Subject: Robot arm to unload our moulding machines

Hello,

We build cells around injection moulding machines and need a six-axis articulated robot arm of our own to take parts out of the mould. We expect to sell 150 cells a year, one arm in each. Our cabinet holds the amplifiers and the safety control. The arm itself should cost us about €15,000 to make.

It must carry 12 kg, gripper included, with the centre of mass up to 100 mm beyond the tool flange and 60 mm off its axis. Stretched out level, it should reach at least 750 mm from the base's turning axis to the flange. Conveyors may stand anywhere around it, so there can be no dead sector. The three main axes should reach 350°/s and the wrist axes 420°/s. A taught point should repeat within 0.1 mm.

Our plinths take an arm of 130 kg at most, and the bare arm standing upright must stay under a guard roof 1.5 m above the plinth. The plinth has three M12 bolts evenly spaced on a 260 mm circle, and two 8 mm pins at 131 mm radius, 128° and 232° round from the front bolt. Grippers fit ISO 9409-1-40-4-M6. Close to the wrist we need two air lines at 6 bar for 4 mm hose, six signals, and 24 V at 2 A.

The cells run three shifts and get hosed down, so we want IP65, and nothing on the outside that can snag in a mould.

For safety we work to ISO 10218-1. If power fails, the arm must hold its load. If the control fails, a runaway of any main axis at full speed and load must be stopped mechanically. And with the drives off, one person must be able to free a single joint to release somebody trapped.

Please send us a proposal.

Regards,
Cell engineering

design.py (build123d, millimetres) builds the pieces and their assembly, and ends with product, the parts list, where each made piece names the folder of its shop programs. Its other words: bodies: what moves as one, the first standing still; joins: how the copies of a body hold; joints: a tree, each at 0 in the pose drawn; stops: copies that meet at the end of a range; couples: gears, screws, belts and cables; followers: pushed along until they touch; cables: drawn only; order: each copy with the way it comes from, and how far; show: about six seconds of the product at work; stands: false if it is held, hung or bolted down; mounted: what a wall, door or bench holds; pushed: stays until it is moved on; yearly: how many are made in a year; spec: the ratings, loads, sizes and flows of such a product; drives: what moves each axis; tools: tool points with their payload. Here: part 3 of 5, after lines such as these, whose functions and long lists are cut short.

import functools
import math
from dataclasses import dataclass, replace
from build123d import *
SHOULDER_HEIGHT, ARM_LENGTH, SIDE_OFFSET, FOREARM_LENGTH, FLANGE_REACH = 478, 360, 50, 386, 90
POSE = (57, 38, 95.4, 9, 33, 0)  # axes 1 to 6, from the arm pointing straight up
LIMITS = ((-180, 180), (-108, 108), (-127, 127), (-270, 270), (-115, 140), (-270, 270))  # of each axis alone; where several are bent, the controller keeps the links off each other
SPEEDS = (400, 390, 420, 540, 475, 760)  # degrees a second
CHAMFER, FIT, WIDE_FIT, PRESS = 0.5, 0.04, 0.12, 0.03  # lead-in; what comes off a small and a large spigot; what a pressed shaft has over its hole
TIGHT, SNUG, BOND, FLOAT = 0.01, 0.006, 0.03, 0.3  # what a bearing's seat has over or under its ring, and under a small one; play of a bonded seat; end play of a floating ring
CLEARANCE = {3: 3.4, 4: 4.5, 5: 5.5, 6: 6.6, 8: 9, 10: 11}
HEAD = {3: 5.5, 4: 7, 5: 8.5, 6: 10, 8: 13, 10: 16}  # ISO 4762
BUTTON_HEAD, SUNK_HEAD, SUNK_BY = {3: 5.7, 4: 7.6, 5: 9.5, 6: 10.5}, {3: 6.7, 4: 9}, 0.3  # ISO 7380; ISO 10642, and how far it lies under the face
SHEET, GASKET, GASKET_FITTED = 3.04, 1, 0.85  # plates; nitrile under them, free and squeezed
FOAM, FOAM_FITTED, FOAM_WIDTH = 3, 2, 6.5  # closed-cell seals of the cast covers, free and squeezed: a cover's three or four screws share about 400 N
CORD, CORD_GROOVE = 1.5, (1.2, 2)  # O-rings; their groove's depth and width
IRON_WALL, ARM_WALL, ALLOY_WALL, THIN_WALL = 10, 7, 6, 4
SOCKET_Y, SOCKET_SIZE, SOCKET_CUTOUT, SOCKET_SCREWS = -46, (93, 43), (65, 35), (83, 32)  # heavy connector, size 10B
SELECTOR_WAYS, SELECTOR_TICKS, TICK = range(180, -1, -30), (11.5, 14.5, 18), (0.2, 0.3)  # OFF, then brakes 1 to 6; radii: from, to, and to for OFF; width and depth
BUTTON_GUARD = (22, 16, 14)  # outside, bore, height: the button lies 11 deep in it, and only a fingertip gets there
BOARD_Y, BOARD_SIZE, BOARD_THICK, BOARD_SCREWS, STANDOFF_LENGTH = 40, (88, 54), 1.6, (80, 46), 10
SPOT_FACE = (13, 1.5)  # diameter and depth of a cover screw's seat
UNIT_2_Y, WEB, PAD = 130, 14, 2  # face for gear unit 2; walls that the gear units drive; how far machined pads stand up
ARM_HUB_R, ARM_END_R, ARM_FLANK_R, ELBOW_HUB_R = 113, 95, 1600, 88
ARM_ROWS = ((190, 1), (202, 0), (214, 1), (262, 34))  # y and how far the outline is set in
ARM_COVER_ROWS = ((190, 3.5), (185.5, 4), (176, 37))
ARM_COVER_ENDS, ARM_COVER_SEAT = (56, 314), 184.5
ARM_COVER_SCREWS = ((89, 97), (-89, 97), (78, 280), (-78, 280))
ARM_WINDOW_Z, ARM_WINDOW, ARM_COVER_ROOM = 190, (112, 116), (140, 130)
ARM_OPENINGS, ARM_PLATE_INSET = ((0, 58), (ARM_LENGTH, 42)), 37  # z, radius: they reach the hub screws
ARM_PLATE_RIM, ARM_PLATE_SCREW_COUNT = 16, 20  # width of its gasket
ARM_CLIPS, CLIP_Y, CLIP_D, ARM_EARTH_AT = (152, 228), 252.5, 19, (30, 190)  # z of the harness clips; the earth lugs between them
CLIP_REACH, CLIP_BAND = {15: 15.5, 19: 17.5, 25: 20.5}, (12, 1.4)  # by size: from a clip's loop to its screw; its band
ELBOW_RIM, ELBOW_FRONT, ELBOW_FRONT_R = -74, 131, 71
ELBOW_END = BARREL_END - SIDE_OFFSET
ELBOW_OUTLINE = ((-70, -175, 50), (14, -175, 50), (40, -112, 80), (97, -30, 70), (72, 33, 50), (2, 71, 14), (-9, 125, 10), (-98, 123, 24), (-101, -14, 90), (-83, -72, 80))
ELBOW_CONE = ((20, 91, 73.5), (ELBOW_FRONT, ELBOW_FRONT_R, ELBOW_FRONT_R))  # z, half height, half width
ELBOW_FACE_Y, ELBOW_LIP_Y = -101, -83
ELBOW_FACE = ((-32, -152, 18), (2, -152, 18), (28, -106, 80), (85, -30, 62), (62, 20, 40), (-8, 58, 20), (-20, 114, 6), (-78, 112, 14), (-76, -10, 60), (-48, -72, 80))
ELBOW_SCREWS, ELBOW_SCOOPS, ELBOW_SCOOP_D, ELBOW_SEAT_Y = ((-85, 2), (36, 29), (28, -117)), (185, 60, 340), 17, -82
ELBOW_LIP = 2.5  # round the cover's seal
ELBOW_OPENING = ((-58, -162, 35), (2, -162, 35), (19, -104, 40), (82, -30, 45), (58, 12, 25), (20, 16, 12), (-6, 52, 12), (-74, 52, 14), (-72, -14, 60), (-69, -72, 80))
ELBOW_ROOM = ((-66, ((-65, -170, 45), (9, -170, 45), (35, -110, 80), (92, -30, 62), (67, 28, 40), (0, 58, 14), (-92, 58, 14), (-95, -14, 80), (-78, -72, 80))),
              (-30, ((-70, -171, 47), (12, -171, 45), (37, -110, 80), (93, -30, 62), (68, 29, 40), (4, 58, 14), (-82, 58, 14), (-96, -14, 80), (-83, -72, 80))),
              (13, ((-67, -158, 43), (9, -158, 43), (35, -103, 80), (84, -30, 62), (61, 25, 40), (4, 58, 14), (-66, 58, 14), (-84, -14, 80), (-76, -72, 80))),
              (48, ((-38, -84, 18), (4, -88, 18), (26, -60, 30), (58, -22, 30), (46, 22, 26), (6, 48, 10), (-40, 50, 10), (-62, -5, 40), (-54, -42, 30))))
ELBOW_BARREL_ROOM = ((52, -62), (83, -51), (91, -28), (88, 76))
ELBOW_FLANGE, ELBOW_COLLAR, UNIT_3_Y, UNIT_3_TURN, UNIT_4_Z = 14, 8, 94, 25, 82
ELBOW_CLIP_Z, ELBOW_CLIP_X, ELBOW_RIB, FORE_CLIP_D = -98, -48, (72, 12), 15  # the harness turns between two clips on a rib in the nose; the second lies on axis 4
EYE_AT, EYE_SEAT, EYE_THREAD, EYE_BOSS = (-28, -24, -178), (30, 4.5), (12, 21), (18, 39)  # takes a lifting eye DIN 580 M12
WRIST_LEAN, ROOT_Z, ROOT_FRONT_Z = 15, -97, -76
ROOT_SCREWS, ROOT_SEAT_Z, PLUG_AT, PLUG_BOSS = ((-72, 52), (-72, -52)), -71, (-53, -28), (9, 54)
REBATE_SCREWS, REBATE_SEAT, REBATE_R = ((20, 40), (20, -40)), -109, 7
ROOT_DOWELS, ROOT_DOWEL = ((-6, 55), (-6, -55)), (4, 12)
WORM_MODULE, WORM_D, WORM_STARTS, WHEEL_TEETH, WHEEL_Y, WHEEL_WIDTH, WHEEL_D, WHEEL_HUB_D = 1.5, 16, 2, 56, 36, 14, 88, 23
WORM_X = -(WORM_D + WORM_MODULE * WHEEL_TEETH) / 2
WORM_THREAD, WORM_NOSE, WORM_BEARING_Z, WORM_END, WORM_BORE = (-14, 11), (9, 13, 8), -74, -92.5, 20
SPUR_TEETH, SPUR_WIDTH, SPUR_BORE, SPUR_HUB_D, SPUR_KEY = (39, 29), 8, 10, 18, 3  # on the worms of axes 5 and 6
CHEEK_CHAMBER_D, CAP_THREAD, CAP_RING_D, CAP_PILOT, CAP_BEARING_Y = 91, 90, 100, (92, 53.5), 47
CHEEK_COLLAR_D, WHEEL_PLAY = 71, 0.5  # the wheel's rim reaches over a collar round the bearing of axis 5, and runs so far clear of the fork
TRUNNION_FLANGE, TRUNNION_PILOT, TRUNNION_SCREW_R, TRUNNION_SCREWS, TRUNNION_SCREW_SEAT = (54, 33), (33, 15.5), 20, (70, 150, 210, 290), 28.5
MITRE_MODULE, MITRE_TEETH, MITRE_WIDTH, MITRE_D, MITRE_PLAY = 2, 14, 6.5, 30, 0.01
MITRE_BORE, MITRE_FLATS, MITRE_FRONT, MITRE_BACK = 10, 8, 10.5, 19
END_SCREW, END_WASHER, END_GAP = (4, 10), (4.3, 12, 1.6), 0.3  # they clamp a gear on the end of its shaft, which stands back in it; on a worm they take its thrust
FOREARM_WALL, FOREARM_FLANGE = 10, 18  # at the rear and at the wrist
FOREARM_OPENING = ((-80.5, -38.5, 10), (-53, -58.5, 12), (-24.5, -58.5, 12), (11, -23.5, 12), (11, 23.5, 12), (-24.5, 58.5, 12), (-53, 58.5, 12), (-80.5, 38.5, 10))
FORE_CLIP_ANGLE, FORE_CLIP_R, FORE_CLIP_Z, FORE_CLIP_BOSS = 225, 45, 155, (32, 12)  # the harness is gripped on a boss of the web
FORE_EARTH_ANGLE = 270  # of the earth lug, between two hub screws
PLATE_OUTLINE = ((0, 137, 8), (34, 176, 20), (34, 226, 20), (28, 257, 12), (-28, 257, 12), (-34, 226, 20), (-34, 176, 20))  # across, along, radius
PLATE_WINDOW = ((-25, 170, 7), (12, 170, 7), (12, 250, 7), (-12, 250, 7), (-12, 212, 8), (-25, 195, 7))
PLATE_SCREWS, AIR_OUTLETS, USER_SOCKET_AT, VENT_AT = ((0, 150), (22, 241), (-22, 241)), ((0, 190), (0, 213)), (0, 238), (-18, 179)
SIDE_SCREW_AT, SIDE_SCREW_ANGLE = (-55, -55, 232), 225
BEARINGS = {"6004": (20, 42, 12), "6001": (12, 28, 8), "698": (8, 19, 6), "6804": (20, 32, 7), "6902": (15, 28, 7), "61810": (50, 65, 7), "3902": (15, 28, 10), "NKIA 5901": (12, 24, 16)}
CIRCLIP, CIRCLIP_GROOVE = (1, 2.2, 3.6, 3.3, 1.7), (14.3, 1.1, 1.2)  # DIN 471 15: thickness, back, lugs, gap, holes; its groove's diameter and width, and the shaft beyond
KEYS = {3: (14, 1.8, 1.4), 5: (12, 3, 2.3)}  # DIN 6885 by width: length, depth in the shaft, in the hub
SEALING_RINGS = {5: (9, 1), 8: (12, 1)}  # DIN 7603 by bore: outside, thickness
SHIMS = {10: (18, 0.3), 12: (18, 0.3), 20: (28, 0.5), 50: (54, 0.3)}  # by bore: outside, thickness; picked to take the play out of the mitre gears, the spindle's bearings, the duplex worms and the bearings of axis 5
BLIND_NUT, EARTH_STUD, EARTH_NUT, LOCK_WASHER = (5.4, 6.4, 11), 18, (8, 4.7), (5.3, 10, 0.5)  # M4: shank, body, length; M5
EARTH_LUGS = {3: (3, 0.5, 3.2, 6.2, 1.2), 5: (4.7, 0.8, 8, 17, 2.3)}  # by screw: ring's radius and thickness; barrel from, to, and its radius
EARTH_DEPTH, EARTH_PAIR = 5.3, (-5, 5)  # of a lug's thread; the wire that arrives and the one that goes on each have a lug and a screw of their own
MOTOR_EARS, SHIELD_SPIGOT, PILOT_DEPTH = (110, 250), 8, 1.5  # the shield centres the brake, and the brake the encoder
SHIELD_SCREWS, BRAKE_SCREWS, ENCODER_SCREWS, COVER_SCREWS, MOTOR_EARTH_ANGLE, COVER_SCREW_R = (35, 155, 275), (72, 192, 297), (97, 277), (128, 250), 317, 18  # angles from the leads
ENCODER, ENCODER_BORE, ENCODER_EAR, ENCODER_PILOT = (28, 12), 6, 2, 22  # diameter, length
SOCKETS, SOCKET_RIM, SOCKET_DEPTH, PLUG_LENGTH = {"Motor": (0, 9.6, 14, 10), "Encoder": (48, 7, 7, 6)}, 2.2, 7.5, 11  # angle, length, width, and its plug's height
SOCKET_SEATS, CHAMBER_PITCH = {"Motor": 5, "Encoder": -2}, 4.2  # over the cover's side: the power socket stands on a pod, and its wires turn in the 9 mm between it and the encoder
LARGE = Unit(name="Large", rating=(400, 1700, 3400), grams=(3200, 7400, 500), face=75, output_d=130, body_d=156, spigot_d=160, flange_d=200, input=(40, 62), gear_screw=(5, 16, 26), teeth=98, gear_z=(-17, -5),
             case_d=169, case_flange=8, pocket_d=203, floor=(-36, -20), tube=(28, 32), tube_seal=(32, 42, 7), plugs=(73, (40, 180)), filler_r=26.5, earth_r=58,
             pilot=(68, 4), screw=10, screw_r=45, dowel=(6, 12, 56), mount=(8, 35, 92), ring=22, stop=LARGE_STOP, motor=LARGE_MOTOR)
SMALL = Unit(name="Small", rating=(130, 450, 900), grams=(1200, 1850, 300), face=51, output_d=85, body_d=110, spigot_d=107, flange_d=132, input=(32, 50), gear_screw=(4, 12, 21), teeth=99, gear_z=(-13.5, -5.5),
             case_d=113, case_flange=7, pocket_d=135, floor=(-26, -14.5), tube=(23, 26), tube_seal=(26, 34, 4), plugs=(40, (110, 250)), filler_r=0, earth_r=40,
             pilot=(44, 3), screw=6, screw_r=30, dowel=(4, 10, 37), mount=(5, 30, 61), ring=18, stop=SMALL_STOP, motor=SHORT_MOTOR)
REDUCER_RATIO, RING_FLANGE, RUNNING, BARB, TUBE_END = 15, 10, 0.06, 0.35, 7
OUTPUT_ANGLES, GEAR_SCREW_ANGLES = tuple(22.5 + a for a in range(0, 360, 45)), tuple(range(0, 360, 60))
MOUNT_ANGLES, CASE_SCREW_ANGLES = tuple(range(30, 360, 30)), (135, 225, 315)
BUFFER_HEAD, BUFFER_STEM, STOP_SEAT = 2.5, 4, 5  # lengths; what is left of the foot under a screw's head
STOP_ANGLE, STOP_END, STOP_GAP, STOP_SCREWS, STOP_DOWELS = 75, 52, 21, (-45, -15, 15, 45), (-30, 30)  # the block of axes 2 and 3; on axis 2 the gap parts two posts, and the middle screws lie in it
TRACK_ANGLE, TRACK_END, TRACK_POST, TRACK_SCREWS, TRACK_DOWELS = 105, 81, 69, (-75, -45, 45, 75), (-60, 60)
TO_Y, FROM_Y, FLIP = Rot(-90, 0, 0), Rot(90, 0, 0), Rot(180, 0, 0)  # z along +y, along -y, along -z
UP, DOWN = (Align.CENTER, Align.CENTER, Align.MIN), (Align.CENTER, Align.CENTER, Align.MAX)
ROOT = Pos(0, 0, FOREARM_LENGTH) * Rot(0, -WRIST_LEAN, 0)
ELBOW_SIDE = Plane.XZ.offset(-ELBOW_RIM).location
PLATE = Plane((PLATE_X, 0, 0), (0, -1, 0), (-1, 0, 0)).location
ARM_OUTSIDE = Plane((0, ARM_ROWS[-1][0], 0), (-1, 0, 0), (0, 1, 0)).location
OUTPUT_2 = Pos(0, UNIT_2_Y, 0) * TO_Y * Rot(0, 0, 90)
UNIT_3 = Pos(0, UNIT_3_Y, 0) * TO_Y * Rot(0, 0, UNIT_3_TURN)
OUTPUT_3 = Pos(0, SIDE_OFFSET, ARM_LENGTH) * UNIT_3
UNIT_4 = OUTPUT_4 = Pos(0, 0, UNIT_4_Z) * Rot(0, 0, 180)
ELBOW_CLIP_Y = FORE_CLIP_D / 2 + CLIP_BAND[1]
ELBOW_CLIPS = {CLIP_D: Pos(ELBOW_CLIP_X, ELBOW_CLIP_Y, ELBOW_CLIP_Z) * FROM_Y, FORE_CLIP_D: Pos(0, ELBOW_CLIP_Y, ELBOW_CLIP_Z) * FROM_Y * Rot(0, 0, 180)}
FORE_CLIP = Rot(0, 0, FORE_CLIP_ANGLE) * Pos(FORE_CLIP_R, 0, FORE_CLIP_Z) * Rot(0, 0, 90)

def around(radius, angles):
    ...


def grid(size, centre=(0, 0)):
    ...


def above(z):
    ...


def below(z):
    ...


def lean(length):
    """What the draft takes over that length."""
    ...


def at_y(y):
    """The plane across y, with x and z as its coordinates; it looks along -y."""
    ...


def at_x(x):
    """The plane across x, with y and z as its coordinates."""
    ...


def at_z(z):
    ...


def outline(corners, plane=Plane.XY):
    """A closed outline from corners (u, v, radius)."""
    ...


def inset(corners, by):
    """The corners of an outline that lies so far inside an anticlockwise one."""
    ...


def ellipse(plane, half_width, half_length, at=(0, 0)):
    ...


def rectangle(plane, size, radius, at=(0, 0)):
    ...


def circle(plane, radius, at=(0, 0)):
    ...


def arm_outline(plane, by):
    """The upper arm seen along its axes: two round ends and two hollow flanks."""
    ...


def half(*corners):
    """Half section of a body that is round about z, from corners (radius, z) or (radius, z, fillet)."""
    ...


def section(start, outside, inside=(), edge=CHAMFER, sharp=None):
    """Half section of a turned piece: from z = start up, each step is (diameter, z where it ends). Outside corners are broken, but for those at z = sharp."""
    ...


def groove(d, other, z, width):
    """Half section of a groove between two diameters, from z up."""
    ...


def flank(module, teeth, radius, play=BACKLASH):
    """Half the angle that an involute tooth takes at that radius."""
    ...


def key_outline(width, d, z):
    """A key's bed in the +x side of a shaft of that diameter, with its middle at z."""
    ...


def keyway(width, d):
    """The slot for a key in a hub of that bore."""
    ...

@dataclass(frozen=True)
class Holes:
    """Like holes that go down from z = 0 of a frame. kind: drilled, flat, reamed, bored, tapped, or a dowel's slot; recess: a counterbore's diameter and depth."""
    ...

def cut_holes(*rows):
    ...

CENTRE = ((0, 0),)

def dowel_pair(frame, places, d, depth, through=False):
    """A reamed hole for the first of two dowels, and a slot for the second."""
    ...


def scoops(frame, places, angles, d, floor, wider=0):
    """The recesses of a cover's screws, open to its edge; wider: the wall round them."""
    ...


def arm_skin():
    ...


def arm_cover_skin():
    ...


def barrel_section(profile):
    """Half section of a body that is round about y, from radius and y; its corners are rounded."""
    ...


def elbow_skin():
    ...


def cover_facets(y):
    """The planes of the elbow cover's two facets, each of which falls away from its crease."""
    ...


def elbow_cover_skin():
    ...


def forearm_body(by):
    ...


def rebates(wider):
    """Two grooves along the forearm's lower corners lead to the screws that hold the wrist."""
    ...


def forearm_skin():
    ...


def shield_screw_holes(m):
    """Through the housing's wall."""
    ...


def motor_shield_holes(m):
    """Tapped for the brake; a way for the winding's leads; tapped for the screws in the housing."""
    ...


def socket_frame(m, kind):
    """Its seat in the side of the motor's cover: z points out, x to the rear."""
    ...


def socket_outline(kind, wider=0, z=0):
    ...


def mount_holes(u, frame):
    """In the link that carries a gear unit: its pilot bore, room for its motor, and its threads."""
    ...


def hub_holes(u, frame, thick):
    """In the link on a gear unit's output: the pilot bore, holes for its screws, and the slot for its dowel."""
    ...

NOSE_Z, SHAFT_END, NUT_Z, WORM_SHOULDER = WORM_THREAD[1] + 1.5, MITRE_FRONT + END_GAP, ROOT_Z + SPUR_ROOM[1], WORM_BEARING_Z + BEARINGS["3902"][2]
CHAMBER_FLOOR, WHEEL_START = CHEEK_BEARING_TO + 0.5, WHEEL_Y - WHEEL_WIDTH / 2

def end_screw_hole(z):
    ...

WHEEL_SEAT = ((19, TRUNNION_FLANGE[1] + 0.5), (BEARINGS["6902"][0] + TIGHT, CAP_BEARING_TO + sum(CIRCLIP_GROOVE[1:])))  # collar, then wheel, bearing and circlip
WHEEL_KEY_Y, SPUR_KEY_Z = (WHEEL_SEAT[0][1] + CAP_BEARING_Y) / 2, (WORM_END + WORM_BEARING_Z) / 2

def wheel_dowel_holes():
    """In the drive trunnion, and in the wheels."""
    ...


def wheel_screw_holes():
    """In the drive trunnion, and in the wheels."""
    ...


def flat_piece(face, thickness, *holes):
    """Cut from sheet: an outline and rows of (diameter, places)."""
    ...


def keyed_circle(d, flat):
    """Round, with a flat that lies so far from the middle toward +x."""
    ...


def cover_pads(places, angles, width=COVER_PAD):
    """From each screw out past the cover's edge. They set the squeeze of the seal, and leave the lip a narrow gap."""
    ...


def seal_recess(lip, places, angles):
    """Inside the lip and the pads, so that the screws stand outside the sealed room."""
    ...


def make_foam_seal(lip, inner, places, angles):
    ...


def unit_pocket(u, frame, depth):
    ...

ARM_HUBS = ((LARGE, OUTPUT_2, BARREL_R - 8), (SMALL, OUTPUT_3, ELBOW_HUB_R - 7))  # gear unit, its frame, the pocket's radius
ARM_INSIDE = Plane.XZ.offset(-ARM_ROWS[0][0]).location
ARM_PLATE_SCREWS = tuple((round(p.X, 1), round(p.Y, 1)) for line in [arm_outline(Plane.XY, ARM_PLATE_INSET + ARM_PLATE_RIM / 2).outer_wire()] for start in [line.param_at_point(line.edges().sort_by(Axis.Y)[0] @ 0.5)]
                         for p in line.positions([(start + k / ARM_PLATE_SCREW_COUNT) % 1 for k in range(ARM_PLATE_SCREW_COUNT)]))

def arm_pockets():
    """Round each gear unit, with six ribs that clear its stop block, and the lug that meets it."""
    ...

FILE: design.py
def arm_room():
    """Between the walls of the beam and behind both webs."""
    (inner, _), _, (knee, by), (outer, most) = ARM_ROWS
    with BuildPart() as room:
        loft([arm_outline(at_y(y), by + ARM_WALL) for y, by in ((inner + ARM_WALL, 1), (knee - 2, 1), (outer - ARM_WALL, most - 3))], ruled=True)
        for u, frame, r in ARM_HUBS:
            pad = u.screw_r + HEAD[u.screw] / 2 + 3
            block = half((0, -30), (r + ARM_WALL + 8, -30), (r + ARM_WALL + 6, WEB - PAD, 4), (pad + PAD, WEB - PAD), (pad, WEB), (0, WEB))
            add(frame * above(u.face) * Solid.revolve(block, 360, Axis.Z), mode=Mode.SUBTRACT)
        add([Pos(x, inner, z) * TO_Y * Solid.make_cone(10, 9, 24) for x, z in ARM_COVER_SCREWS], mode=Mode.SUBTRACT)
        add([ARM_OUTSIDE * Pos(*at) * FLIP * Solid.make_cone(7, 6, 14) for at in ARM_PLATE_SCREWS], mode=Mode.SUBTRACT)
        add([Solid.extrude(rectangle(at_y(CLIP_Y), (38, 16), 4, (6, z)).face(), (0, ARM_WALL, 0)) for z in ARM_CLIPS], mode=Mode.SUBTRACT)
        add(Solid.extrude(rectangle(at_y(CLIP_Y), (16, 22), 4, ARM_EARTH_AT).face(), (0, ARM_WALL, 0)), mode=Mode.SUBTRACT)
        extrude(rectangle(Plane(ARM_INSIDE), ARM_WINDOW, 16, (0, ARM_WINDOW_Z)), -ARM_WALL)
        for z, r in ARM_OPENINGS:
            extrude(circle(Plane(ARM_OUTSIDE), r, (0, z)), -ARM_WALL)
    return room.part


def arm_holes():
    """From the inner side, and from the outer."""
    clips = Holes(Plane.XZ.offset(-CLIP_Y).location, tuple((CLIP_REACH[CLIP_D], z) for z in ARM_CLIPS), 5, ARM_ROWS[-1][0] - CLIP_Y, "tapped", True)
    return ((*hub_holes(LARGE, OUTPUT_2, WEB), *hub_holes(SMALL, OUTPUT_3, WEB), Holes(ARM_INSIDE, ARM_COVER_SCREWS, 6, 13, "tapped"), clips,
             replace(clips, at=tuple((ARM_EARTH_AT[0], ARM_EARTH_AT[1] + z) for z in EARTH_PAIR), d=3)),
            (Holes(ARM_OUTSIDE, ARM_PLATE_SCREWS, 4, 8, "tapped"),))


def make_upper_arm():
    with BuildPart() as arm:
        add(arm_skin())
        add([*arm_pockets(), arm_room()], mode=Mode.SUBTRACT)
        cut_holes(*(row for rows in arm_holes() for row in rows))
    return arm.part


def arm_cover_room():
    (back, _), _, (front, _) = ARM_COVER_ROWS
    with BuildPart() as room:
        loft([rectangle(at_y(y), size, 16, (0, ARM_WINDOW_Z)) for y, size in ((back, ARM_COVER_ROOM), (front + THIN_WALL, (ARM_WINDOW[0] - 4, ARM_WINDOW[1] + 8)))])
    return room.part


def arm_cover_recess(width=FOAM_WIDTH):
    """Round its room; the rest of this cover lies flat on the arm."""
    return rectangle(Plane.XY, [size + 2 * width for size in ARM_COVER_ROOM], 16 + width, (0, ARM_WINDOW_Z))


def arm_cover_holes():
    back, front = ARM_COVER_ROWS[0][0], ARM_COVER_ROWS[-1][0]
    return Holes(at_y(front).location, ARM_COVER_SCREWS, CLEARANCE[6], back - front, through=True, recess=(SPOT_FACE[0], ARM_COVER_SEAT - front))


def make_arm_cover():
    with BuildPart() as cover:
        add(arm_cover_skin())
        add(arm_cover_room(), mode=Mode.SUBTRACT)
        extrude(ARM_INSIDE * arm_cover_recess(), FOAM_FITTED, dir=(0, -1, 0), mode=Mode.SUBTRACT)
        cut_holes(arm_cover_holes())
    return cover.part


def arm_cover_outline():
    with BuildSketch() as sketch:
        add(arm_outline(Plane.XY, ARM_COVER_ROWS[0][1]))
        for z, radius in ((0, ARM_HUB_R), (ARM_LENGTH, ARM_END_R)):
            add(circle(Plane.XY, radius, (0, z)), mode=Mode.SUBTRACT)
        add(outline(((-130, ARM_COVER_ENDS[0]), (130, ARM_COVER_ENDS[0]), (130, ARM_COVER_ENDS[1]), (-130, ARM_COVER_ENDS[1]))), mode=Mode.INTERSECT)
    return sketch.sketch


def make_arm_cover_gasket():
    return flat_piece(arm_cover_recess() - arm_cover_recess(0), FOAM)


def make_arm_plate():
    return flat_piece(arm_outline(Plane.XY, ARM_PLATE_INSET), SHEET, (CLEARANCE[4], ARM_PLATE_SCREWS))


def make_arm_plate_gasket():
    return flat_piece(arm_outline(Plane.XY, ARM_PLATE_INSET) - arm_outline(Plane.XY, ARM_PLATE_INSET + ARM_PLATE_RIM), GASKET, (CLEARANCE[4], ARM_PLATE_SCREWS))


# ================================================================ elbow
def elbow_room():
    """Round both motors, and the nose in which their cables turn."""
    ring = UNIT_4_Z - SMALL.ring
    (start, high, wide), (end, *front) = ELBOW_CONE
    with BuildPart() as room:
        loft([outline(corners, at_y(y)) for y, corners in ELBOW_ROOM])
        revolve(barrel_section(ELBOW_BARREL_ROOM), Axis.Y)
        loft([ellipse(at_z(start), high - ALLOY_WALL, wide - ALLOY_WALL), ellipse(at_z(end), *(size - ALLOY_WALL for size in front))])
        split(bisect_by=at_z(ring), keep=Keep.BOTTOM)
        split(bisect_by=at_y(ELBOW_RIM + ELBOW_FLANGE), keep=Keep.BOTTOM)
        add([Pos(x, ELBOW_RIM, z) * TO_Y * Solid.make_cone(9.5, 8.5, 23) for x, z in ELBOW_SCREWS], mode=Mode.SUBTRACT)
        extrude(rectangle(at_y(ELBOW_CLIP_Y), ELBOW_RIB, 3, (ELBOW_CLIP_X / 2, ELBOW_CLIP_Z)), -45, mode=Mode.SUBTRACT)
        add(Pos(EYE_AT) * Solid.make_cone(EYE_BOSS[0], EYE_BOSS[0] - 6, EYE_BOSS[1]), mode=Mode.SUBTRACT)
        extrude(outline(ELBOW_OPENING, at_y(ELBOW_RIM)), ELBOW_FLANGE + 1, dir=(0, 1, 0))
    return room.part


def elbow_pocket():
    """Round gear unit 3, with the collar in which its O-ring seals."""
    r, collar, depth = ELBOW_HUB_R - 7, SMALL.pocket_d / 2 + 4, ELBOW_END - UNIT_3_Y
    return UNIT_3 * Solid.revolve(half((0, ELBOW_COLLAR), (collar, ELBOW_COLLAR), (collar + 1, 0, 2), (r - lean(depth), 0, 3), (r, depth), (0, depth)), 360, Axis.Z)


def clip_thread(d, place):
    return Holes(place, ((CLIP_REACH[d], 0),), 5, 9, "tapped")


def elbow_holes():
    """For gear unit 3, for gear unit 4, and for the cover, the lifting eye and the harness clips."""
    seats = ((unit_pocket(SMALL, frame, depth), *mount_holes(SMALL, frame)) for frame, depth in ((UNIT_3, ELBOW_COLLAR), (UNIT_4, ELBOW_FRONT - UNIT_4_Z)))
    return *seats, (Holes(ELBOW_SIDE, ELBOW_SCREWS, 6, 14, "tapped"), Holes(Pos(EYE_AT) * FLIP, CENTRE, EYE_THREAD[0], EYE_SEAT[1] + EYE_THREAD[1], "tapped", recess=EYE_SEAT),
                    *(clip_thread(d, place) for d, place in ELBOW_CLIPS.items()))


def make_elbow():
    with BuildPart() as elbow:
        add(elbow_skin())
        add([elbow_room(), elbow_pocket()], mode=Mode.SUBTRACT)
        cut_holes(*(row for rows in elbow_holes() for row in rows))
    return elbow.part


def elbow_cover_room():
    rim = ELBOW_LIP + FOAM_WIDTH
    with BuildPart() as room:
        loft([outline(inset(ELBOW_OUTLINE, rim), at_y(ELBOW_RIM - GASKET_FITTED)), outline(inset(ELBOW_OUTLINE, rim + 0.5), at_y(ELBOW_LIP_Y + 2)),
              outline(inset(ELBOW_FACE, 2.5), at_y(ELBOW_FACE_Y + THIN_WALL))], ruled=True)
        for facet in cover_facets(ELBOW_FACE_Y + THIN_WALL):
            split(bisect_by=facet, keep=Keep.BOTTOM)
        add(scoops(ELBOW_SIDE, ELBOW_SCREWS, ELBOW_SCOOPS, ELBOW_SCOOP_D, -1, THIN_WALL), mode=Mode.SUBTRACT)
    return room.part


def elbow_cover_holes():
    top = ELBOW_SEAT_Y - SPOT_FACE[1]
    return Holes(at_y(top).location, ELBOW_SCREWS, CLEARANCE[6], ELBOW_RIM - top, through=True, recess=SPOT_FACE)


def elbow_recess():
    return seal_recess(outline(inset(ELBOW_OUTLINE, ELBOW_LIP)), ELBOW_SCREWS, ELBOW_SCOOPS)


def make_elbow_cover():
    with BuildPart() as cover:
        add(elbow_cover_skin())
        add(elbow_cover_room(), mode=Mode.SUBTRACT)
        extrude(ELBOW_SIDE * (cover_pads(ELBOW_SCREWS, ELBOW_SCOOPS) & outline(ELBOW_OUTLINE)), GASKET_FITTED, dir=(0, -1, 0))
        extrude(ELBOW_SIDE * elbow_recess(), FOAM_FITTED, dir=(0, -1, 0), mode=Mode.SUBTRACT)
        cut_holes(elbow_cover_holes())
    return cover.part


def make_elbow_gasket():
    return make_foam_seal(*(outline(inset(ELBOW_OUTLINE, by)) for by in (ELBOW_LIP, ELBOW_LIP + FOAM_WIDTH)), ELBOW_SCREWS, ELBOW_SCOOPS)


# ================================================================ forearm
FOREARM_WEB_Z = UNIT_4_Z + SMALL.face


def forearm_room():
    """Round the two wrist motors."""
    top, pad = FOREARM_WEB_Z + FOREARM_WALL, SMALL.screw_r + HEAD[SMALL.screw] / 2 + 2
    with BuildPart() as room:
        add(forearm_body(THIN_WALL))
        split(bisect_by=at_z(top - PAD))
        split(bisect_by=Plane(ROOT).offset(ROOT_Z - FOREARM_FLANGE), keep=Keep.BOTTOM)
        revolve(half((0, top - PAD), (pad + PAD, top - PAD), (pad, top), (0, top)), Axis.Z, mode=Mode.SUBTRACT)
        add(rebates(THIN_WALL), mode=Mode.SUBTRACT)
        add([PLATE * Pos(*at) * FLIP * Solid.make_cone(7, 6, 15) for at in PLATE_SCREWS], mode=Mode.SUBTRACT)
        add(side_screw_hole().frame * FLIP * Solid.make_cone(8, 6, 13), mode=Mode.SUBTRACT)
        extrude(rectangle(Plane(FORE_CLIP), FORE_CLIP_BOSS, 3, (7, 0)), FOREARM_WEB_Z - FORE_CLIP_Z, mode=Mode.SUBTRACT)
        extrude(outline(PLATE_WINDOW, Plane(PLATE)), -16)
    return room.part


def side_screw_hole():
    """Closes the port at which the arm is tested for leaks."""
    return Holes(Pos(*SIDE_SCREW_AT) * Rot(0, 0, SIDE_SCREW_ANGLE) * Rot(0, 90, 0) * above(3), CENTRE, 5, 16, "tapped", True, (11, 5))


def forearm_earth_hole():
    return Holes(above(FOREARM_WEB_Z + FOREARM_WALL), around(SMALL.screw_r + 2, (FORE_EARTH_ANGLE,)), 3, EARTH_DEPTH, "tapped")


def forearm_holes():
    """From the rear, from the wrist, and in the pad."""
    root = ROOT * above(ROOT_Z)
    return (hub_holes(SMALL, OUTPUT_4, FOREARM_WALL),
            (Holes(root, ROOT_SCREWS, 6, FOREARM_FLANGE - 1, "tapped"), Holes(root, REBATE_SCREWS, CLEARANCE[6], ROOT_Z - REBATE_SEAT, through=True), *dowel_pair(root, ROOT_DOWELS, ROOT_DOWEL[0], 7)),
            (Holes(PLATE, PLATE_SCREWS, 4, 8, "tapped"),))


def make_forearm():
    with BuildPart() as forearm:
        add(forearm_skin())
        add(forearm_room(), mode=Mode.SUBTRACT)
        extrude(outline(FOREARM_OPENING, Plane(ROOT).offset(ROOT_Z)), -FOREARM_FLANGE, mode=Mode.SUBTRACT)
        cut_holes(*(row for rows in forearm_holes() for row in rows), side_screw_hole(), clip_thread(FORE_CLIP_D, FORE_CLIP), forearm_earth_hole())
    return forearm.part


def make_connection_plate():
    return flat_piece(outline(PLATE_OUTLINE), SHEET, (CLEARANCE[4], PLATE_SCREWS), (12.3, AIR_OUTLETS), (16.3, (USER_SOCKET_AT,)), (5.3, (VENT_AT,)))


def make_connection_gasket():
    return flat_piece(outline(PLATE_OUTLINE) - outline(PLATE_WINDOW), GASKET, (CLEARANCE[4], PLATE_SCREWS))


# ================================================================ bought parts, modelled simply
def hexagon_socket(across, top, depth):
    with BuildSketch(at_z(top)) as socket:
        RegularPolygon(across / 2, 6, major_radius=False)
    extrude(socket.sketch, -depth, mode=Mode.SUBTRACT)


def make_screw(standard, d, length):
    r, tip, key = d / 2, min(0.12 * d, 0.6), {3: 2.5, 4: 3, 5: 4, 6: 5, 8: 6, 10: 8}[d]
    shank = ((0, -length), (r - tip, -length), (r, tip - length))
    with BuildPart() as screw:
        if standard == "ISO4762":
            revolve(half(*shank, (r, 0), (HEAD[d] / 2, 0), (HEAD[d] / 2, 0.9 * d), (HEAD[d] / 2 - 0.1 * d, d), (0, d)), Axis.Z)
            hexagon_socket(key, d, 0.55 * d)
        elif standard == "ISO7380":
            rim, high = BUTTON_HEAD[d] / 2, 0.55 * d
            revolve(half(*shank, (r, 0), (rim, 0), (rim, 0.15 * high), (0.85 * rim, 0.55 * high), (0.45 * rim, high), (0, high)), Axis.Z)
            hexagon_socket(0.6 * d, high, 0.35 * d)
        else:
            revolve(half(*shank, (r, r - SUNK_HEAD[d] / 2), (SUNK_HEAD[d] / 2, 0), (0, 0)), Axis.Z)
            hexagon_socket(0.6 * d, 0, 0.35 * d)
    return screw.part


def ring_holes(u):
    """In the flange of a reducer: for the screws into the link, for those that close the unit, and for the dowels of a stop."""
    top, dowels = above(u.flange_top), sorted({*(STOP_ANGLE + a for a in STOP_DOWELS), *(TRACK_ANGLE + a for a in TRACK_DOWELS)})
    return (Holes(top, around(u.mount[2], MOUNT_ANGLES), CLEARANCE[u.mount[0]], RING_FLANGE, through=True),
            Holes(top, around(u.mount[2], CASE_SCREW_ANGLES), CLEARANCE[4], RING_FLANGE, through=True),
            Holes(top, around(u.mount[2], dowels), u.stop.dowel[0], u.stop.dowel[1] / 2, "reamed"))  # blind: a dowel is pressed in to half its length


def spigot_groove_z(u):
    return (1 + u.case_flange - CORD_GROOVE[1]) / 2


def make_reducer_case(u):
    """Pins, cam discs, main bearings and seal are inside the three parts of a reducer."""
    bore = u.output_d + RUNNING
    with BuildPart() as case:
        revolve(section(1, ((u.spigot_d - WIDE_FIT, u.case_flange), (u.flange_d, u.flange_top), (u.body_d, u.face - 2)), ((bore, 12), (bore + 14, u.face - 12), (bore, u.face - 2))), Axis.Z)
        revolve(groove(u.spigot_d - 2 * CORD_GROOVE[0], u.spigot_d, spigot_groove_z(u), CORD_GROOVE[1]), Axis.Z, mode=Mode.SUBTRACT)
        cut_holes(*ring_holes(u))
    return case.part


def output_holes(u):
    """Threads and a dowel for the next link; the oil filler."""
    return (Holes(above(u.face), around(u.screw_r, OUTPUT_ANGLES), u.screw, 1.5 * u.screw + 4, "tapped"), Holes(above(u.face), ((u.dowel[2], 0),), u.dowel[0], u.dowel[1] - 4, "reamed"),
            Holes(above(u.top), ((-u.filler_r, 0),) if u.filler_r else (), 8, 9, "tapped", fine=1))


def make_reducer_output(u):
    bore, (screws, dowel, filler) = u.input[1] + RUNNING, output_holes(u)
    with BuildPart() as output:
        revolve(section(3, ((u.output_d, 12 + RUNNING / 2), (u.output_d + 14, u.face - 12 - RUNNING / 2), (u.output_d, u.face), (u.pilot[0] - FIT, u.top)),
                        ((bore, 12), (bore + 8, 22), (bore, 26), (u.tube[1], u.top - 3), (u.tube[1] + 5, u.top))), Axis.Z)
        cut_holes(screws, dowel, *((filler, Holes(filler.frame, filler.at, filler.core, u.top - 26, through=True)) if filler.at else ()))
    return output.part


def input_holes(u):
    d, length, r = u.gear_screw
    return Holes(below(u.gear_z[1]), around(r, GEAR_SCREW_ANGLES), d, length - 2 * d + 5.5, "tapped")


def make_reducer_input(u):
    (pilot, flange), top = u.input, 22 - RUNNING / 2
    with BuildPart() as shaft:
        revolve(section(u.gear_z[0] + 2, ((pilot - TIGHT, u.gear_z[1]), (flange, 12 + RUNNING / 2), (flange + 8, top)), ((u.tube[1] + 1, top),)), Axis.Z)
        cut_holes(input_holes(u))
    return shaft.part


def make_buffer(u):
    d, wall, _ = u.stop.sleeve
    with BuildPart() as buffer:
        revolve(section(-BUFFER_STEM, ((d - 2 * wall - FIT, 0), (u.stop.buffer, BUFFER_HEAD)), edge=0), Axis.Z)
    return buffer.part


def make_worm():
    """Hardened and ground. Its thread is drawn as the pitch cylinder."""
    bore, root = BEARINGS["3902"][0], WORM_D - 2.4 * WORM_MODULE
    with BuildPart() as worm:
        revolve(section(WORM_END + END_GAP, ((SPUR_BORE + SNUG, WORM_BEARING_Z + END_GAP), (bore + TIGHT, WORM_SHOULDER), (bore + 3, WORM_SHOULDER + 4), (WORM_D, WORM_THREAD[0] - 4), (root, WORM_THREAD[0]),
                                             (WORM_D, WORM_THREAD[1]), (WORM_NOSE[0], NOSE_Z + WORM_NOSE[2] - 1))), Axis.Z)
        extrude(key_outline(SPUR_KEY, SPUR_BORE, SPUR_KEY_Z), SPUR_KEY, mode=Mode.SUBTRACT)
        cut_holes(end_screw_hole(WORM_END + END_GAP))
    return worm.part


def make_worm_wheel():
    """One wheel serves both cheeks: by its screw holes and dowel slot on axis 5, by its keyway on axis 6. Its throated teeth are drawn as their pitch surface."""
    start, bore, web = WHEEL_START, BEARINGS["6902"][0], WHEEL_SEAT[0][1]
    over_collar = (CHEEK_COLLAR_D + 2 * WHEEL_PLAY, CHAMBER_FLOOR + WHEEL_PLAY)
    with BuildPart() as wheel:
        revolve(section(start, ((WHEEL_D, start + WHEEL_WIDTH), (WHEEL_HUB_D, CAP_BEARING_Y)), (over_collar, (TRUNNION_FLANGE[0] + 2, web), (bore, CAP_BEARING_Y)), 0.3), Axis.Z)
        with Locations((0, 0, WHEEL_Y)):
            Torus(-WORM_X, WORM_D / 2 + RUNNING, mode=Mode.SUBTRACT)
        cut_holes(wheel_dowel_holes()[1], wheel_screw_holes()[1])
        extrude(above(start) * keyway(5, bore), CAP_BEARING_Y - start, dir=(0, 0, 1), mode=Mode.SUBTRACT)
    return wheel.part


def make_screw_plug():
    with BuildPart() as plug:
        revolve(section(-8, ((8, -1.5), (6.5, 0), (12, 3))), Axis.Z)
        hexagon_socket(4, 3, 3)
    return plug.part


def make_dowel(d, length):
    with BuildPart() as dowel:
        revolve(section(0, ((d, length),), edge=0.1 * d), Axis.Z)
    return dowel.part


def make_key(width):
    """Lies in its bed on x = 0, along z."""
    with BuildPart() as key:
        with BuildSketch(at_x(0)):
            SlotOverall(KEYS[width][0], width, rotation=90)
        extrude(amount=width)
    return key.part


def make_circlip():
    """As it sits in its groove."""
    (thick, back, lug, gap, hole), inner = CIRCLIP, CIRCLIP_GROOVE[0] / 2
    across = gap / 2 + hole
    with BuildPart() as clip:
        with BuildSketch():
            with Locations((0, 0.2 * back)):
                Circle(inner + 0.8 * back)
            Rectangle(gap + 4 * hole, inner + lug, align=(Align.CENTER, Align.MAX))
            Circle(inner + lug, mode=Mode.INTERSECT)
            Circle(inner, mode=Mode.SUBTRACT)
            Rectangle(gap, inner + lug, align=(Align.CENTER, Align.MAX), mode=Mode.SUBTRACT)
            with Locations([(way * across, -math.sqrt((inner + lug / 2) ** 2 - across ** 2)) for way in (1, -1)]):
                Circle(hole / 2, mode=Mode.SUBTRACT)
        extrude(amount=thick)
    return clip.part


def make_inner_ring(size):
    d, outside, width = BEARINGS[size]
    with BuildPart() as ring:
        revolve(section(0, ((d + 0.32 * (outside - d), width),), ((d, width),), 0.3), Axis.Z)
    return ring.part


def make_outer_ring(size):
    """With the balls and their cage."""
    d, outside, width = BEARINGS[size]
    lip = d + 0.68 * (outside - d)
    with BuildPart() as ring:
        revolve(section(0, ((outside, width),), ((lip, 0.15 * width), (d + 0.32 * (outside - d) + 0.06, 0.85 * width), (lip, width)), 0.3), Axis.Z)
    return ring.part


def make_needle_cup(d, outside, width):
    with BuildPart() as cup:
        revolve(section(0, ((outside, width),), ((d + 1, 0.6), (outside - 1.2, width - 0.6), (d + 1, width)), 0.3), Axis.Z)
    return cup.part


def make_needle_cage(d, outside, width):
    with BuildPart() as cage:
        revolve(section(0.7, ((outside - 1.26, width - 0.7),), ((d, width - 0.7),), 0.3), Axis.Z)
    return cage.part


def make_lip_seal(d, outside, width):
    """Its open side, toward the oil, is z = 0; the lip is drawn a little into the shaft."""
    r, rim, wall = d / 2, outside / 2, (outside - d) / 8
    with BuildPart() as seal:
        revolve(half((r - 0.15, 0.25 * width), (r + 0.3, 0.1 * width), (r + wall + 0.3, 0.1 * width), (r + wall + 0.3, width - wall), (rim - wall, width - wall), (rim - wall, 0),
                     (rim - 0.3, 0), (rim, 0.5), (rim, width), (r + 0.3, width), (r + 0.3, 0.45 * width)), Axis.Z)
    return seal.part


def make_o_ring(bore, cord):
    with BuildPart() as ring:
        Torus((bore + cord) / 2, cord / 2)
    return ring.part


def make_flat_ring(bore, outside, thick):
    with BuildPart() as ring:
        revolve(groove(bore, outside, 0, thick), Axis.Z)
    return ring.part


def make_stator(m):
    outside, bore, length = m.stack
    with BuildPart() as stator:
        revolve(section(-m.winding, ((outside - 5, 0), (outside - FIT, length), (outside - 5, length + m.winding)), ((bore + 2, 0), (bore, length), (bore + 2, length + m.winding))), Axis.Z)
    return stator.part


def make_rotor(m):
    with BuildPart() as rotor:
        revolve(section(0, ((m.stack[1] - 1, m.stack[2]),), ((m.rotor_bore, m.stack[2]),)), Axis.Z)
    return rotor.part


def brake_threads(m):
    """In its back: for encoder, cover and earth."""
    return Holes(below(-m.brake[1]), around(COVER_SCREW_R, [-a for a in (*ENCODER_SCREWS, *COVER_SCREWS, MOTOR_EARTH_ANGLE)]), 3, 7, "tapped")

def make_brake_body(m):
    """Magnet and coil, clear of the disc, which the motor's shaft carries; it hangs under z = 0."""
    (d, length, *_), hub = m.brake, BEARINGS[m.rear][0] + 6
    with BuildPart() as body:
        revolve(section(-length, ((d, 0),), ((ENCODER_PILOT, PILOT_DEPTH - length), (hub + 2, -6.1), (d - 14, -2.9), (hub + 2, 0)), 0.3), Axis.Z)
        with BuildSketch(), Locations((m.lead_r + 5, 0)):
            SlotCenterToCenter(10, 4)  # the leads lie here
        extrude(amount=-length, mode=Mode.SUBTRACT)
        cut_holes(Holes(above(0), around(d / 2 - 3.5, BRAKE_SCREWS), CLEARANCE[3], length, through=True), brake_threads(m))
    return body.part


def make_brake_disc(m):
    (d, length, *_), bore = m.brake, BEARINGS[m.rear][0]
    with BuildPart() as disc:
        revolve(section(2 - length, ((bore + 6, -6), (d - 16, -3), (bore + 6, -1)), edge=0), Axis.Z)
        extrude(circle(Plane.XY, bore / 2 + 0.02) & rectangle(Plane.XY, (2 * bore, 2 * bore), 0.1, (-bore / 2 - 0.98, 0)), -length, mode=Mode.SUBTRACT)
    return disc.part


def make_encoder_body():
    d, length = ENCODER
    with BuildPart() as body:
        with BuildSketch(Rot(0, 0, ENCODER_SCREWS[0])):
            SlotCenterToCenter(2 * COVER_SCREW_R, 7)
        extrude(amount=-ENCODER_EAR)
        Cylinder(d / 2, length, align=DOWN)
        revolve(section(-1, ((ENCODER_PILOT - FIT, PILOT_DEPTH - 0.2),), ((14, PILOT_DEPTH - 0.2),), 0.3), Axis.Z)
        revolve(section(1 - length, ((10.1, -8), (d - 4, -5), (10.1, 0)), edge=0), Axis.Z, mode=Mode.SUBTRACT)
        cut_holes(Holes(above(0), around(COVER_SCREW_R, ENCODER_SCREWS), CLEARANCE[3], ENCODER_EAR, through=True))
    return body.part


def make_encoder_disc():
    with BuildPart() as disc:
        revolve(section(-10, ((10, -7), (ENCODER[0] - 6, -6), (10, 0)), ((ENCODER_BORE, 0),), 0.3), Axis.Z)
    return disc.part


def make_socket(kind):
    with BuildPart() as socket:
        extrude(socket_outline(kind), -SOCKET_DEPTH)
        extrude(socket_outline(kind, 0.6), SOCKET_RIM)
        extrude(socket_outline(kind, -0.8, SOCKET_RIM), -7, mode=Mode.SUBTRACT)
    return socket.part


def make_plug(kind):
    """With an angled hood that fits either way round; its cable leaves along +x."""
    _, length, width, height = SOCKETS[kind]
    with BuildPart() as plug:
        extrude(rectangle(at_x(-length / 2), (width, height), 2, (0, SOCKET_RIM + height / 2)), length / 2 + PLUG_LENGTH)
        extrude(socket_outline(kind, -0.85, SOCKET_RIM), -6.5)
    return plug.part


def make_mitre_gear():
    """Its cone's tip is the origin; the first gap lies on +x."""
    cone, virtual, back = MITRE_MODULE * MITRE_TEETH / math.sqrt(2), MITRE_TEETH * math.sqrt(2), MITRE_BACK - SHIMS[MITRE_BORE][1]
    small, m = 1 - MITRE_WIDTH / cone, MITRE_MODULE
    spot = lambda along, up: ((along + up) / math.sqrt(2), (along - up) / math.sqrt(2))

    def side(up, way):
        angle = math.radians(180 / virtual - flank(m, virtual, cone + up, MITRE_PLAY))
        x, z = spot(cone, (cone + up) * math.cos(angle) - cone)
        return Vector(x, way * (cone + up) * math.sin(angle), z)

    def gap(scale):
        a, b = ([side(up * m, way) * scale for up in (-1.2, -0.55, 0.3, 1.3)] for way in (-1, 1))
        return Face(Wire([Edge.make_line(a[0], a[1]), Edge.make_three_point_arc(*a[1:]), Edge.make_line(a[3], b[3]), Edge.make_three_point_arc(*b[:0:-1]), Edge.make_line(b[1], b[0]), Edge.make_line(b[0], a[0])]))
    cutter = Solid.make_loft([gap(small - 0.1).outer_wire(), gap(1.1).outer_wire()], ruled=True)
    with BuildPart() as gear:
        revolve(half(spot(cone, m), spot(cone, -1.6 * m), (8.7, spot(cone, -1.6 * m)[1]), (8.7, back), (0, back), (0, MITRE_FRONT),
                     (spot(cone * small, -1.6 * m * small)[0], MITRE_FRONT), spot(cone * small, m * small)), Axis.Z)
        revolve(groove(MITRE_D, MITRE_D + 4, 0, back), Axis.Z, mode=Mode.SUBTRACT)
        add([Rot(0, 0, 360 * k / MITRE_TEETH) * cutter for k in range(MITRE_TEETH)], mode=Mode.SUBTRACT)
        extrude(circle(Plane.XY, MITRE_BORE / 2) & rectangle(Plane.XY, (MITRE_FLATS, 2 * MITRE_BORE), 0.1), MITRE_BACK, dir=(0, 0, 1), mode=Mode.SUBTRACT)
    return gear.part


def make_harness_clip(d):
    """A lined P-clip that grips the harness, which runs along y, the screw stands at +x."""
    (width, thick), reach = CLIP_BAND, CLIP_REACH[d]
    with BuildPart() as clip:
        with BuildSketch(Plane.XZ):
            with Locations((0, d / 2 + thick)):
                Circle(d / 2 + thick)
            Rectangle(reach + width / 2, 2 * thick, align=(Align.MIN, Align.MIN))
            with Locations((0, d / 2 + thick)):
                Circle(d / 2, mode=Mode.SUBTRACT)
        extrude(amount=width / 2, both=True)
        cut_holes(Holes(above(2 * thick), ((reach, 0),), 5.3, 2 * thick, through=True))
    return clip.part


def make_heavy_connector():
    """Bulkhead housing of size 10B with three contact modules and the pins for the hood's lever."""
    with BuildPart() as housing:
        extrude(rectangle(Plane.XY, SOCKET_SIZE, 4), 4)
        extrude(rectangle(Plane.XY, (73, SOCKET_SIZE[1] - 2), 4), 27)
        extrude(rectangle(Plane.XY, (SOCKET_CUTOUT[0] - 2, SOCKET_CUTOUT[1] - 2), 3), -14)
        extrude(rectangle(at_z(27), SOCKET_CUTOUT, 2), -16, mode=Mode.SUBTRACT)
        for x in (-20, 0, 20):
            extrude(rectangle(at_z(11), (15, 28), 1, (x, 0)), 13)
        extrude(circle(at_y(0), 2.5, (0, 17)), SOCKET_SIZE[1] / 2 + 3, both=True)
        cut_holes(Holes(above(4), grid(SOCKET_SCREWS), CLEARANCE[4], 4, through=True))
    return housing.part


def make_air_union():
    """Bulkhead union with a push-in collar at each end."""
    with BuildPart() as union:
        revolve(section(-15, ((9, -12), (12, 0), (19, 2.5), (14, 4)), ((4.1, -8), (2.5, -3), (4.1, 4))), Axis.Z)
        with Locations((0, 13.5, 0), (0, -13.5, 0)):
            Box(20, 10, 4, align=UP, mode=Mode.SUBTRACT)
    return union.part


def make_user_socket():
    with BuildPart() as socket:
        revolve(section(-12, ((12, -8), (16, 0), (24, 3), (18, 7), (21, 13)), ((0, 8), (14, 13)), 0.8), Axis.Z)
        with Locations(at_z(8)), PolarLocations(4, 8):
            Cylinder(0.6, 4, align=DOWN, mode=Mode.SUBTRACT)
    return socket.part


def make_vent():
    with BuildPart() as vent:
        revolve(section(-9, ((5, 0), (7, 7))), Axis.Z)
        with BuildSketch():
            RegularPolygon(4, 6, major_radius=False)
        extrude(amount=3.5)
    return vent.part


def make_selector():
    """Rotary switch; it bears on the panel's back at z = 0."""
    with BuildPart() as switch:
        revolve(section(-14.5, ((26, 0),)), Axis.Z)
        extrude(keyed_circle(10, 4.25), 8)
        extrude(keyed_circle(6, 1.5), 20)
    return switch.part


def make_knob():
    with BuildPart() as knob:
        revolve(section(0, ((20, 3), (16, 16)), edge=1), Axis.Z)
        extrude(keyed_circle(6, 1.5), 11, mode=Mode.SUBTRACT)
        with Locations(at_z(3)), PolarLocations(8.6, 10):
            Cylinder(1.3, 13, align=UP, mode=Mode.SUBTRACT)
        with Locations(Rot(0, 0, SELECTOR_WAYS[0]) * Pos(7, 0, 3)):
            Box(5.5, 2, 14, align=UP)  # pointer
    return knob.part


def make_push_button():
    outside, bore, height = BUTTON_GUARD
    with BuildPart() as button:
        revolve(section(-26, ((13, -15), (16, 0), (outside, height)), ((0, 3), (bore, height))), Axis.Z)
    return button.part


def make_nut(d, across, height):
    with BuildPart() as nut:
        with BuildSketch():
            RegularPolygon(across / 2, 6, major_radius=False)
            Circle(d / 2, mode=Mode.SUBTRACT)
        extrude(amount=height)
    return nut.part


def make_standoff():
    with BuildPart() as standoff:
        revolve(section(0, ((4.2, STANDOFF_LENGTH),), ((0, STANDOFF_LENGTH - 6), (3, STANDOFF_LENGTH)), 0), Axis.Z)
    return standoff.part


def make_blind_nut():
    """Self-clinching and closed: it bears on the sheet's back at z = 0."""
    shank, body, length = BLIND_NUT
    with BuildPart() as nut:
        revolve(section(-1.4, ((shank, 0), (body, length)), ((4, length - 2), (0, length)), 0), Axis.Z)
    return nut.part


def make_earth_stud():
    with BuildPart() as stud:
        revolve(half((0, 0), (2.5, 0), (2.5, EARTH_STUD - 0.6), (1.9, EARTH_STUD), (0, EARTH_STUD)), Axis.Z)
    return stud.part


def make_ring_terminal(screw):
    ring, thick, start, end, barrel = EARTH_LUGS[screw]
    with BuildPart() as terminal:
        with BuildSketch():
            Circle(ring)
            Rectangle(start + 2, 2 * barrel - 0.6, align=(Align.MAX, Align.CENTER))
            Circle(screw / 2 + 0.15, mode=Mode.SUBTRACT)
        extrude(amount=thick)
        extrude(circle(at_x(-start), barrel, (0, barrel)), start - end)
    return terminal.part


# ================================================================ where each copy stands, what it moves with, and when it goes in
PLACES, BODIES, JOINS, JOINTS, COUPLES, DRIVES, STOPS, PLUGS, LEADS, LUGS = {}, {"pedestal": []}, [], [], [], [], [], {}, [], {}
SCREW_NAMES = {"ISO4762": "Cap screw", "ISO7380": "Button screw", "ISO10642": "Countersunk screw"}
SCREWS = {}


def heading(frame, local=(0, 0, 1)):
    return [round(v, 6) for v in (frame * Pos(local)).position - frame.position]


def spot(frame, local=(0, 0, 0)):
    return [round(v, 3) for v in (frame * Pos(local)).position]


def hinge(name, on, moves, frame, **more):
    JOINTS.append({"name": name, "type": "hinge", "on": on, "moves": moves, "at": spot(frame), "axis": heading(frame), **more})


def axis(number, on, moves, frame):
    hinge(f"axis {number}", on, moves, frame, range=[round(limit - POSE[number - 1], 1) for limit in LIMITS[number - 1]])


def couple(follows, drive, ratio, *between, **more):
    COUPLES.append({"follows": follows, "drive": drive, "ratio": ratio, "between": list(between), **more})


def drive(number, by, rated, peak, **more):
    DRIVES.append({"joint": f"axis {number}", "by": by, "rated": round(rated), "peak": round(peak), "speed": SPEEDS[number - 1], "brake": True, **more})


class Bench:
    """A group of the order of assembly. Places are given in its frame; travel is along the z of a place, or of along."""

    def __init__(self, name, frame, body):
        self.name, self.frame, self.body, self.steps = name, frame, body, []

    def copy(self, piece, place, body=None):
        PLACES.setdefault(piece, []).append(self.frame * place)
        name = f"{piece}-{len(PLACES[piece])}"
        BODIES.setdefault(body or self.body, []).append(name)
        return name

    def step(self, names, along, travel, **more):
        self.steps.append({"put": names, **({"from": heading(self.frame * along, (0, 0, math.copysign(1, travel))), "travel": abs(travel)} if travel else {}), **more})

    def fit(self, piece, place=Location(), travel=0, body=None, along=None, **joins):
        """One copy, or one at each of several places; press=, glue= or snap= name the copy that holds it."""
        places = place if isinstance(place, list) else [place]
        names = [self.copy(piece, p, body) for p in places]
        self.step(names, along or places[0], travel)
        JOINS.extend([name, other, how] for how, other in joins.items() for name in names)
        return names[0]

    def pair(self, pieces, place, travel, bodies=(None, None), seat=None, how="press"):
        """The fixed and the moving part of a bought unit; the first is pressed or bonded into seat."""
        names = [self.copy(piece, place, body) for piece, body in zip(pieces, bodies)]
        self.step(names, place, travel)
        JOINS.extend([[names[0], seat, how]] if seat else [])
        return names

    def bearing(self, size, place, travel, bodies, *seat):
        return self.pair((f"Bearing {size} outer ring", f"Bearing {size} inner ring"), place, travel, bodies, *seat)

    def screws(self, standard, d, length, seats, body=None, reach=10):
        piece = f"{SCREW_NAMES[standard]} M{d}x{length}"
        SCREWS[piece] = standard, d, length
        return self.fit(piece, seats, length + reach, body)

    def key(self, width, shaft, d, z, body=None):
        place = shaft * Pos(d / 2 - KEYS[width][1], 0, z)
        return self.fit(f"Key {width} mm", place, 10, body, place * Rot(0, 90, 0))

    def sealed(self, d, seats, body=None):
        """Lays a copper ring on each seat, and gives the seats above them."""
        self.fit(f"Sealing ring {d}", seats, 20, body)
        return [seat * above(SEALING_RINGS[d][1]) for seat in seats]

    def end_screw(self, shaft, z, body):
        """Clamps the gear whose face lies at z."""
        self.fit("End washer", shaft * below(z), 10, body)
        self.screws("ISO7380", *END_SCREW, [shaft * below(z - END_WASHER[2])], body)

    def earth(self, place, travel=15):
        """A lug under a screw of its own; gives its body, and where its wire leaves."""
        self.fit("Earth lug M3", place, travel)
        self.screws("ISO7380", 3, 5, [place * above(EARTH_LUGS[3][1])], reach=travel)
        return self.body, self.frame * place * lug_mouth(3)

    def clips(self, d, places, travel):
        self.fit(f"Harness clip {d}", places, travel)
        self.screws("ISO7380", 5, 10, [place * Pos(CLIP_REACH[d], 0, 2 * CLIP_BAND[1]) for place in places], reach=travel)

    def cover(self, gasket, piece, face, travel=30, body=None):
        """A gasket on that face, and the plate that squeezes it; the gasket is drawn at its free thickness."""
        self.fit(gasket, face * above((GASKET_FITTED - GASKET) / 2), travel, body)
        if isinstance(piece, Bench):
            return self.take(piece, travel, face)
        return self.fit(piece, face * above(GASKET_FITTED), travel, body)

    def cast_cover(self, gasket, piece, place, face, travel, body):
        """Its self-adhesive seal is stuck into the recess first, and is drawn at its free thickness."""
        lid = Bench(piece.lower(), self.frame, body)
        cover = lid.fit(piece, place)
        lid.fit(gasket, face * above(FOAM_FITTED - FOAM), -20, glue=cover)
        self.take(lid, travel, face)

    def take(self, group, travel=0, along=Location(), **more):
        self.steps.append({"group": group.name, "steps": group.steps})
        self.step(["@" + group.name], along, travel, **more)


def lug_mouth(d):
    """Where the wire leaves an earth lug."""
    *_, end, barrel = EARTH_LUGS[d]
    return Pos(-end, 0, barrel) * Rot(0, -90, 0)


def press(*pairs):
    JOINS.extend([*pair, "press"] for pair in pairs)


def build_motor(number, m, frame, on, turn, lead_angle, plug_turns):
    """Gives the motor's group, its shaft, and its stator and rotor."""
    body, shaft_at, rear_at, length = f"motor {number}", Rot(0, 0, turn), Rot(0, 0, lead_angle), 5 - m.cover_end + m.pinion[2]
    motor, rotor, cover = Bench(body, frame, on), Bench(f"rotor {number}", frame * shaft_at, body), Bench(f"motor cover {number}", frame * rear_at, on)
    housing = motor.fit(f"{m.name} motor housing")
    front = motor.bearing(m.front, above(m.front_z), -length, (on, body), housing, "glue")
    stator = motor.fit(f"{m.name} stator", above(m.stack_z), -length, glue=housing)
    shaft = rotor.fit(f"{m.name} motor shaft")
    magnets = rotor.fit(f"{m.name} rotor", above(m.stack_z), -length, glue=shaft)
    rear = rotor.bearing(m.rear, above(m.shield_top - BEARINGS[m.rear][2]), -70, (on, body))
    motor.take(rotor, -length)  # a sleeve in the seal's empty seat backs the front bearing's inner ring
    motor.fit(f"Lip seal {m.seal[0]}x{m.seal[1]}", above(m.spigot[1]) * FLIP, -m.pinion[2] - 10, press=housing)
    motor.fit(f"{m.frame} motor shield", rear_at * above(m.shield_top), -70)
    for row in shield_screw_holes(m):
        motor.screws("ISO10642", 3, 8, row.seats(Location(), -SUNK_BY))
    brake = motor.copy(f"{m.brake_size} brake body", rear_at * above(m.brake_top)), motor.copy(f"{m.brake_size} brake disc", above(m.brake_top) * shaft_at, body)
    motor.step(list(brake), Location(), -50)
    motor.screws("ISO4762", 3, 5 * round(m.brake[1] / 5) + 5, motor_shield_holes(m)[0].seats(rear_at * above(m.shield_top), m.brake[1]))
    encoder = motor.pair(("Encoder body", "Encoder disc"), rear_at * above(m.encoder_top), -20, (on, body))
    motor.screws("ISO7380", 3, 6, [rear_at * Pos(*at, m.encoder_top - ENCODER_EAR) * FLIP for at in around(COVER_SCREW_R, ENCODER_SCREWS)])
    lug = motor.earth(rear_at * Rot(0, 0, MOTOR_EARTH_ANGLE) * Pos(COVER_SCREW_R, 0, m.encoder_top) * FLIP * Rot(0, 0, 90))
    cup = cover.fit(f"{m.name} motor cover", above(m.cover_end))
    for kind, plug_turn in zip(SOCKETS, plug_turns):
        plug_at = socket_frame(m, kind) * Rot(0, 0, plug_turn)
        PLUGS[number, kind] = on, cover.frame * plug_at * Pos(PLUG_LENGTH, 0, SOCKET_RIM + SOCKETS[kind][3] / 2) * Rot(0, -90, 0)
        socket = cover.copy(f"{kind} socket", socket_frame(m, kind)), cover.copy(f"{kind} plug", plug_at)
        cover.step(list(socket), plug_at, 15)
        JOINS.append([socket[0], cup, "glue"])
    motor.take(cover, -50)
    motor.screws("ISO7380", 3, 20, [rear_at * Pos(*at, m.cover_end) * FLIP for at in around(COVER_SCREW_R, COVER_SCREWS)])
    press((front[1], shaft), (rear[1], shaft))
    JOINS.append([encoder[1], shaft, "glue"])
    hinge(body, on, body, frame * above(m.front_z))
    lead = frame * rear_at

    def chamber(row, column):
        return on, lead * socket_frame(m, "Motor") * Pos(row * CHAMBER_PITCH / 2, column * CHAMBER_PITCH, -SOCKET_DEPTH)
    for (x, y), column, colour in zip(around(0.95, (180, 60, 300)), (0, 1, -1), ("red", "white", "black")):  # the three phases
        bend = Plane((m.lead_r - 1, 3 * column, m.encoder_top - 5), z_dir=(0.2, column, -2)).location
        LEADS.append((1.5, f"{colour} silicone", [*((on, lead * Pos(m.lead_r + x, y, z) * FLIP) for z in (m.stack_z - m.winding, m.encoder_top + 2)), (on, lead * bend), chamber(1, column)]))
    LEADS.append((1.5, "yellow silicone", [lug, chamber(-1, -1)]))  # earth
    for (x, y), column, colour in (((-1, 5), 0, "brown"), ((-0.5, 8), 1, "blue")):  # the brake
        LEADS.append((1, f"{colour} plastic", [(on, lead * Pos(m.lead_r + x, y, m.encoder_top) * FLIP), chamber(-1, column)]))
    LEADS.append((1.5, "grey plastic", [(on, lead * socket_frame(m, "Encoder") * above(z)) for z in ((ENCODER[0] - m.d) / 2 - SOCKET_SEATS["Encoder"], -SOCKET_DEPTH)]))  # the encoder; the thermistor's pair is left out
    return motor, shaft, [stator, magnets]
